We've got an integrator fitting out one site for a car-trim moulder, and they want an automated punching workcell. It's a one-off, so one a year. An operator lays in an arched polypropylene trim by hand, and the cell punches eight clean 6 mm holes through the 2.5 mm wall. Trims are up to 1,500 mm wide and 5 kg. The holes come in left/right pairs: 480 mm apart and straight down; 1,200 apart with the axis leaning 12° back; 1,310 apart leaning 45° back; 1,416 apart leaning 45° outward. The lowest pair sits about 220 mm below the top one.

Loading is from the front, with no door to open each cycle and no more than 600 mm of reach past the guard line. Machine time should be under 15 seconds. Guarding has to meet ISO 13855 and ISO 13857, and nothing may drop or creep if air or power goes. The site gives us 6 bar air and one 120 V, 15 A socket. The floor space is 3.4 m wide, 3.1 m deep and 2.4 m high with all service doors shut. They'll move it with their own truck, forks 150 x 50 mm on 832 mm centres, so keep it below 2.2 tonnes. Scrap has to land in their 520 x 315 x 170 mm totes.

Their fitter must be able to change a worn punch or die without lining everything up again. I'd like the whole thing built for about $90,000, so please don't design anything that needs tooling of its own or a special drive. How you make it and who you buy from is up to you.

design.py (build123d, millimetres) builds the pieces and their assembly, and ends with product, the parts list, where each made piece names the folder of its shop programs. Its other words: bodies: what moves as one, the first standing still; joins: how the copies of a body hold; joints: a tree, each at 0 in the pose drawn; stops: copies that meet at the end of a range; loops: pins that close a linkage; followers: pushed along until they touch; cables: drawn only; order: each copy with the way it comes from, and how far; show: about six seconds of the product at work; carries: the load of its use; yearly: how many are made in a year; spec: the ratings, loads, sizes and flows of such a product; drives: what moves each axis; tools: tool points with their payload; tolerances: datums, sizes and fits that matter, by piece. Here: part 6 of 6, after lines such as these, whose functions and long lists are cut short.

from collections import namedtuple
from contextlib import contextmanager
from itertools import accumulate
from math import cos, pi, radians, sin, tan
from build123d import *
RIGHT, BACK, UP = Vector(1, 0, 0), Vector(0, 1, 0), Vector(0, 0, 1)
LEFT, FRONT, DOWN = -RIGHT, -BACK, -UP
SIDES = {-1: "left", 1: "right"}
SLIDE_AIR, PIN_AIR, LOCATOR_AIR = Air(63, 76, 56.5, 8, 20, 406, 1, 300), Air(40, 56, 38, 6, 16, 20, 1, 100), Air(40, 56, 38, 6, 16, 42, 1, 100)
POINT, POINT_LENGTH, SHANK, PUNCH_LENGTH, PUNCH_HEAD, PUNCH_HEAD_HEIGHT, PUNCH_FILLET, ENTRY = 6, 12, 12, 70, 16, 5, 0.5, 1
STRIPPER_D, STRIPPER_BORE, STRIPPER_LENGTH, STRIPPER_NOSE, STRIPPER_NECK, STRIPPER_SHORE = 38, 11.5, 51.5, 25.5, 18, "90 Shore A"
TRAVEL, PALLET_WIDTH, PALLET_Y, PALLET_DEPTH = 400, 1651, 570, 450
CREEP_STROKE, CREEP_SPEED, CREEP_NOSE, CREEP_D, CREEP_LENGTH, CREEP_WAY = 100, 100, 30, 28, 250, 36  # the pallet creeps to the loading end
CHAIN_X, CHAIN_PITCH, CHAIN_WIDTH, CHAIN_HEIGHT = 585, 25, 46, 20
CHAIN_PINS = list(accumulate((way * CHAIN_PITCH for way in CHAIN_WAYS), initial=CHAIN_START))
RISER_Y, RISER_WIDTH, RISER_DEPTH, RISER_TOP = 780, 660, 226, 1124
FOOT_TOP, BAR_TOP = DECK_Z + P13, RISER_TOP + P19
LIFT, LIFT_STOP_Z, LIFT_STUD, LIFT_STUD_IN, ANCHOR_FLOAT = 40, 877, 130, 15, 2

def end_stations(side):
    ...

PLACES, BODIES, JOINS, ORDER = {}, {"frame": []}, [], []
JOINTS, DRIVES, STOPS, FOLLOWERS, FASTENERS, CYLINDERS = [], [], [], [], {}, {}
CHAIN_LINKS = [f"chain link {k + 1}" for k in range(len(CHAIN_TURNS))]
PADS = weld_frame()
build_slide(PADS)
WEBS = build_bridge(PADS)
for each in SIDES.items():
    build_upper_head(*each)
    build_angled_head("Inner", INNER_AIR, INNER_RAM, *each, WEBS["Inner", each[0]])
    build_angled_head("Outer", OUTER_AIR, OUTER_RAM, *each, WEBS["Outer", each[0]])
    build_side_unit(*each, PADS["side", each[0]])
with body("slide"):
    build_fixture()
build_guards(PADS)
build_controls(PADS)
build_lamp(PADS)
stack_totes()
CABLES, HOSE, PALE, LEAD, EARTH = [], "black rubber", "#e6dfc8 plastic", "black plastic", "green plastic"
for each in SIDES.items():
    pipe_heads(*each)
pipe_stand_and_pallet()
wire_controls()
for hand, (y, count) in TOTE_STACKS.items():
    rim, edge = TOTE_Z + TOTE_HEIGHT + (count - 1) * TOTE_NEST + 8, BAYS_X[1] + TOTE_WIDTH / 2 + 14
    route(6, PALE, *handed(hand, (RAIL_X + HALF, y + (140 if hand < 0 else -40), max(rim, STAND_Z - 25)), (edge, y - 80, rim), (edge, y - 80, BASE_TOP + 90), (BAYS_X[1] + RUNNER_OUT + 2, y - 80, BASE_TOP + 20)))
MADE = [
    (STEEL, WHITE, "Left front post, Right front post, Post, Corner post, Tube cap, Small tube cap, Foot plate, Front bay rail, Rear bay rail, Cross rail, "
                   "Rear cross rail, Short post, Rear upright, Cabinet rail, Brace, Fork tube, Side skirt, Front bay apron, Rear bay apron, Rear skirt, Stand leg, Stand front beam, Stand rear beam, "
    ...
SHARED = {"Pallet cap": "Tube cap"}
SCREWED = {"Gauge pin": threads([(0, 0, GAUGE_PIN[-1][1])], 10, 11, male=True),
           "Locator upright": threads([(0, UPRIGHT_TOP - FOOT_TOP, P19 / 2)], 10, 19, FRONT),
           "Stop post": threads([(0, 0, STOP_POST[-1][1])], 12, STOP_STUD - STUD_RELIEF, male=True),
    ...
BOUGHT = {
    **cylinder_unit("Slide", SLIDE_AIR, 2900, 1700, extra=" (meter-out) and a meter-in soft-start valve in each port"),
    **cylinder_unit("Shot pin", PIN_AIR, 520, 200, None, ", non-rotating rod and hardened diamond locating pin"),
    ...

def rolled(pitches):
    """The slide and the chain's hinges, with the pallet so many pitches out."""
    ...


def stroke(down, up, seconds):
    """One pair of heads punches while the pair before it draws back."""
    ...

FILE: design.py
# A hole in 2.5 mm polypropylene at 25 MPa, and the squeezed stripper
PUNCH_FORCE, PITCHES = round(pi * POINT * 2.5 * 25 + 410), TRAVEL // CHAIN_PITCH
FAST_PITCHES, SLOWER = (TRAVEL - CREEP_STROKE) // CHAIN_PITCH, SLIDE_AIR.speed // CREEP_SPEED
RUN_OUT = [*range(1, FAST_PITCHES), *(k / SLOWER for k in range(FAST_PITCHES * SLOWER, PITCHES * SLOWER + 1))]
PINS = {f"{hand} shot pin": PIN_AIR.stroke for hand in SIDES.values()}
LOCATORS = {f"{hand} locator": LIFT for hand in SIDES.values()}
HEADS = {joint["name"]: joint["range"][1] for joint in JOINTS if joint["name"].endswith(("head", "unit"))}

product = {
    "name": "Trim punching workcell",
    "yearly": 1,
    "pieces": {**{name: {"folder": SHARED.get(name, name).lower().replace(" ", "_").replace("-", "_"), "material": material, "finish": finish,
                         **({"threads": SCREWED[name]} if name in SCREWED else {}), **({"hardness": STRIPPER_SHORE} if name == "Stripper" else {})}
                  for material, finish, names in MADE for name in names.split(", ")}, **BOUGHT, **FASTENERS},
    "bodies": BODIES,
    "joins": JOINS,  # the screws of pallet, fixture and heads also have medium threadlocker
    "joints": sorted(JOINTS, key=lambda joint: joint["name"] != "slide"),
    "stops": STOPS,
    "loops": [{"between": [CHAIN_LINKS[-1], "slide"], "at": CHAIN_PINS[-1], "axis": RIGHT}],
    "followers": FOLLOWERS,
    "drives": DRIVES,  # rated as they push; they pull with 6 to 16 per cent less
    "tools": [{"on": "Centre key-1", "at": [0, RISER_Y, BAR_TOP + 43], "payload_kg": 5}],

    # 120 V, 15 A: mains cord > terminals > disconnect > 15 A breaker > 6 A breaker > power supply; the neutral passes no breaker, and the 4 A one is a spare.
    #   Earth leads go to the subpanel, the supply, the door, and the cabinet with the frame.
    # 24 V, 10 A: power supply > eight branch fuses > terminal strip. On 2 A: lamp 1.5 A; valves 0.8 A. On 1 A: PLC 0.6 A; safety relay and door switch 0.2 A;
    #   touchscreen and operators 0.6 A; curtain 0.4 A; fixed sensors 0.3 A; the pallet's sensors, through the chain, 0.1 A.
    # Air, 6 bar: plant hose > lock-out > filter-regulator > two dump spools in series > 12 mm hose > manifold > two hoses to each cylinder. Slide, shot pins (as a pair),
    #   each locator and each head have a valve, switched by the PLC through the manifold's 8 mm multicore. The slide's valve vents both ports when it is off.
    # Brakes: the slide's pair and each rod lock are released through a pale tube by a 3/2 valve of their own, on a PLC output and a 4 mm cable.
    #   The slide's are released only while it travels, so the pallet is held for loading too. They let go before the slide's valve switches, so no pressure builds up behind them.
    # Inputs: 26 reed switches and 2 part sensors > five junction blocks > a trunk cable each > terminal strip > PLC. The pallet's six lines run in the chain.
    #   The pressure switch, after the dump valve, has its own cable to two inputs: no brake is released under 5 bar, and after a stop it must read under 0.5 bar.
    # Operators: touchscreen and selectors by the grey conduit; touch button and emergency stop by the black cable from the panel; button box by its own cable.
    # Stop: curtain, door switch and emergency stop > safety relay, two channels > a dump coil each, and the 24 V of the manifold and the three brake valves.
    #   The two spool sensors are in the relay's reset loop, by a cable of their own: if one spool sticks the other vents, and the cell won't start again.
    #   The slide's two brakes stop it against the cylinder's full thrust before a hand reaches it from the curtain (ISO 13855); either one alone holds it.
    #   Where the pallet closes on the curtain, the speed control in the left dog holds it to a creep, whatever the PLC and the valves do.
    #   The locators move only while the pallet is home, where their stops are 600 mm behind the curtain.
    # Lock-out: rod locks and end locks hold the raised heads without air. Each check valve is then bled by its button, and what stood in mid-stroke sinks to its end.
    # Slugs: the totes are nested and strapped for shipping; at work one stands in each of the four bays, before the chutes' mouths and under the upper dies.
    "cables": CABLES,
    "tolerances": {"together": [["Die holder", "Nest bar"], ["Die holder", "Die seat"]]},  # dowelled once the die is centred on its punch
    "order": ORDER,
    "show": [*map(rolled, RUN_OUT), *map(rolled, reversed(range(PITCHES))), {"move": PINS, "seconds": 0.2}, {"move": LOCATORS, "seconds": 0.4},
             stroke("side", None, 0.5), stroke("upper", "side", 0.7), stroke("inner", "upper", 1), stroke("outer", "inner", 1), stroke(None, "outer", 0.9),
             {"move": dict.fromkeys({**PINS, **LOCATORS}, 0), "seconds": 0.4}],
    "carries": [{"on": ["Centre key-1"], "newtons": 50}],
    "spec": {"grams": 1950000,
             "volts": 120, "watts": 240,  # the supply's rating; the loads take about 105 W
             "work": [{"drive": drive["joint"], "by": "fluid", "out": drive["joint"], "travel": HEADS[drive["joint"]], "newtons": PUNCH_FORCE, "rated": drive["rated"]}
                      for drive in DRIVES if drive["joint"] in HEADS],
             "loads": [{"on": "Die button-1", "newtons": PUNCH_FORCE, "way": DOWN},
                       {"on": "Die button-4", "newtons": PUNCH_FORCE, "way": -end_stations(-1)["Outer"].z_dir}]},
}
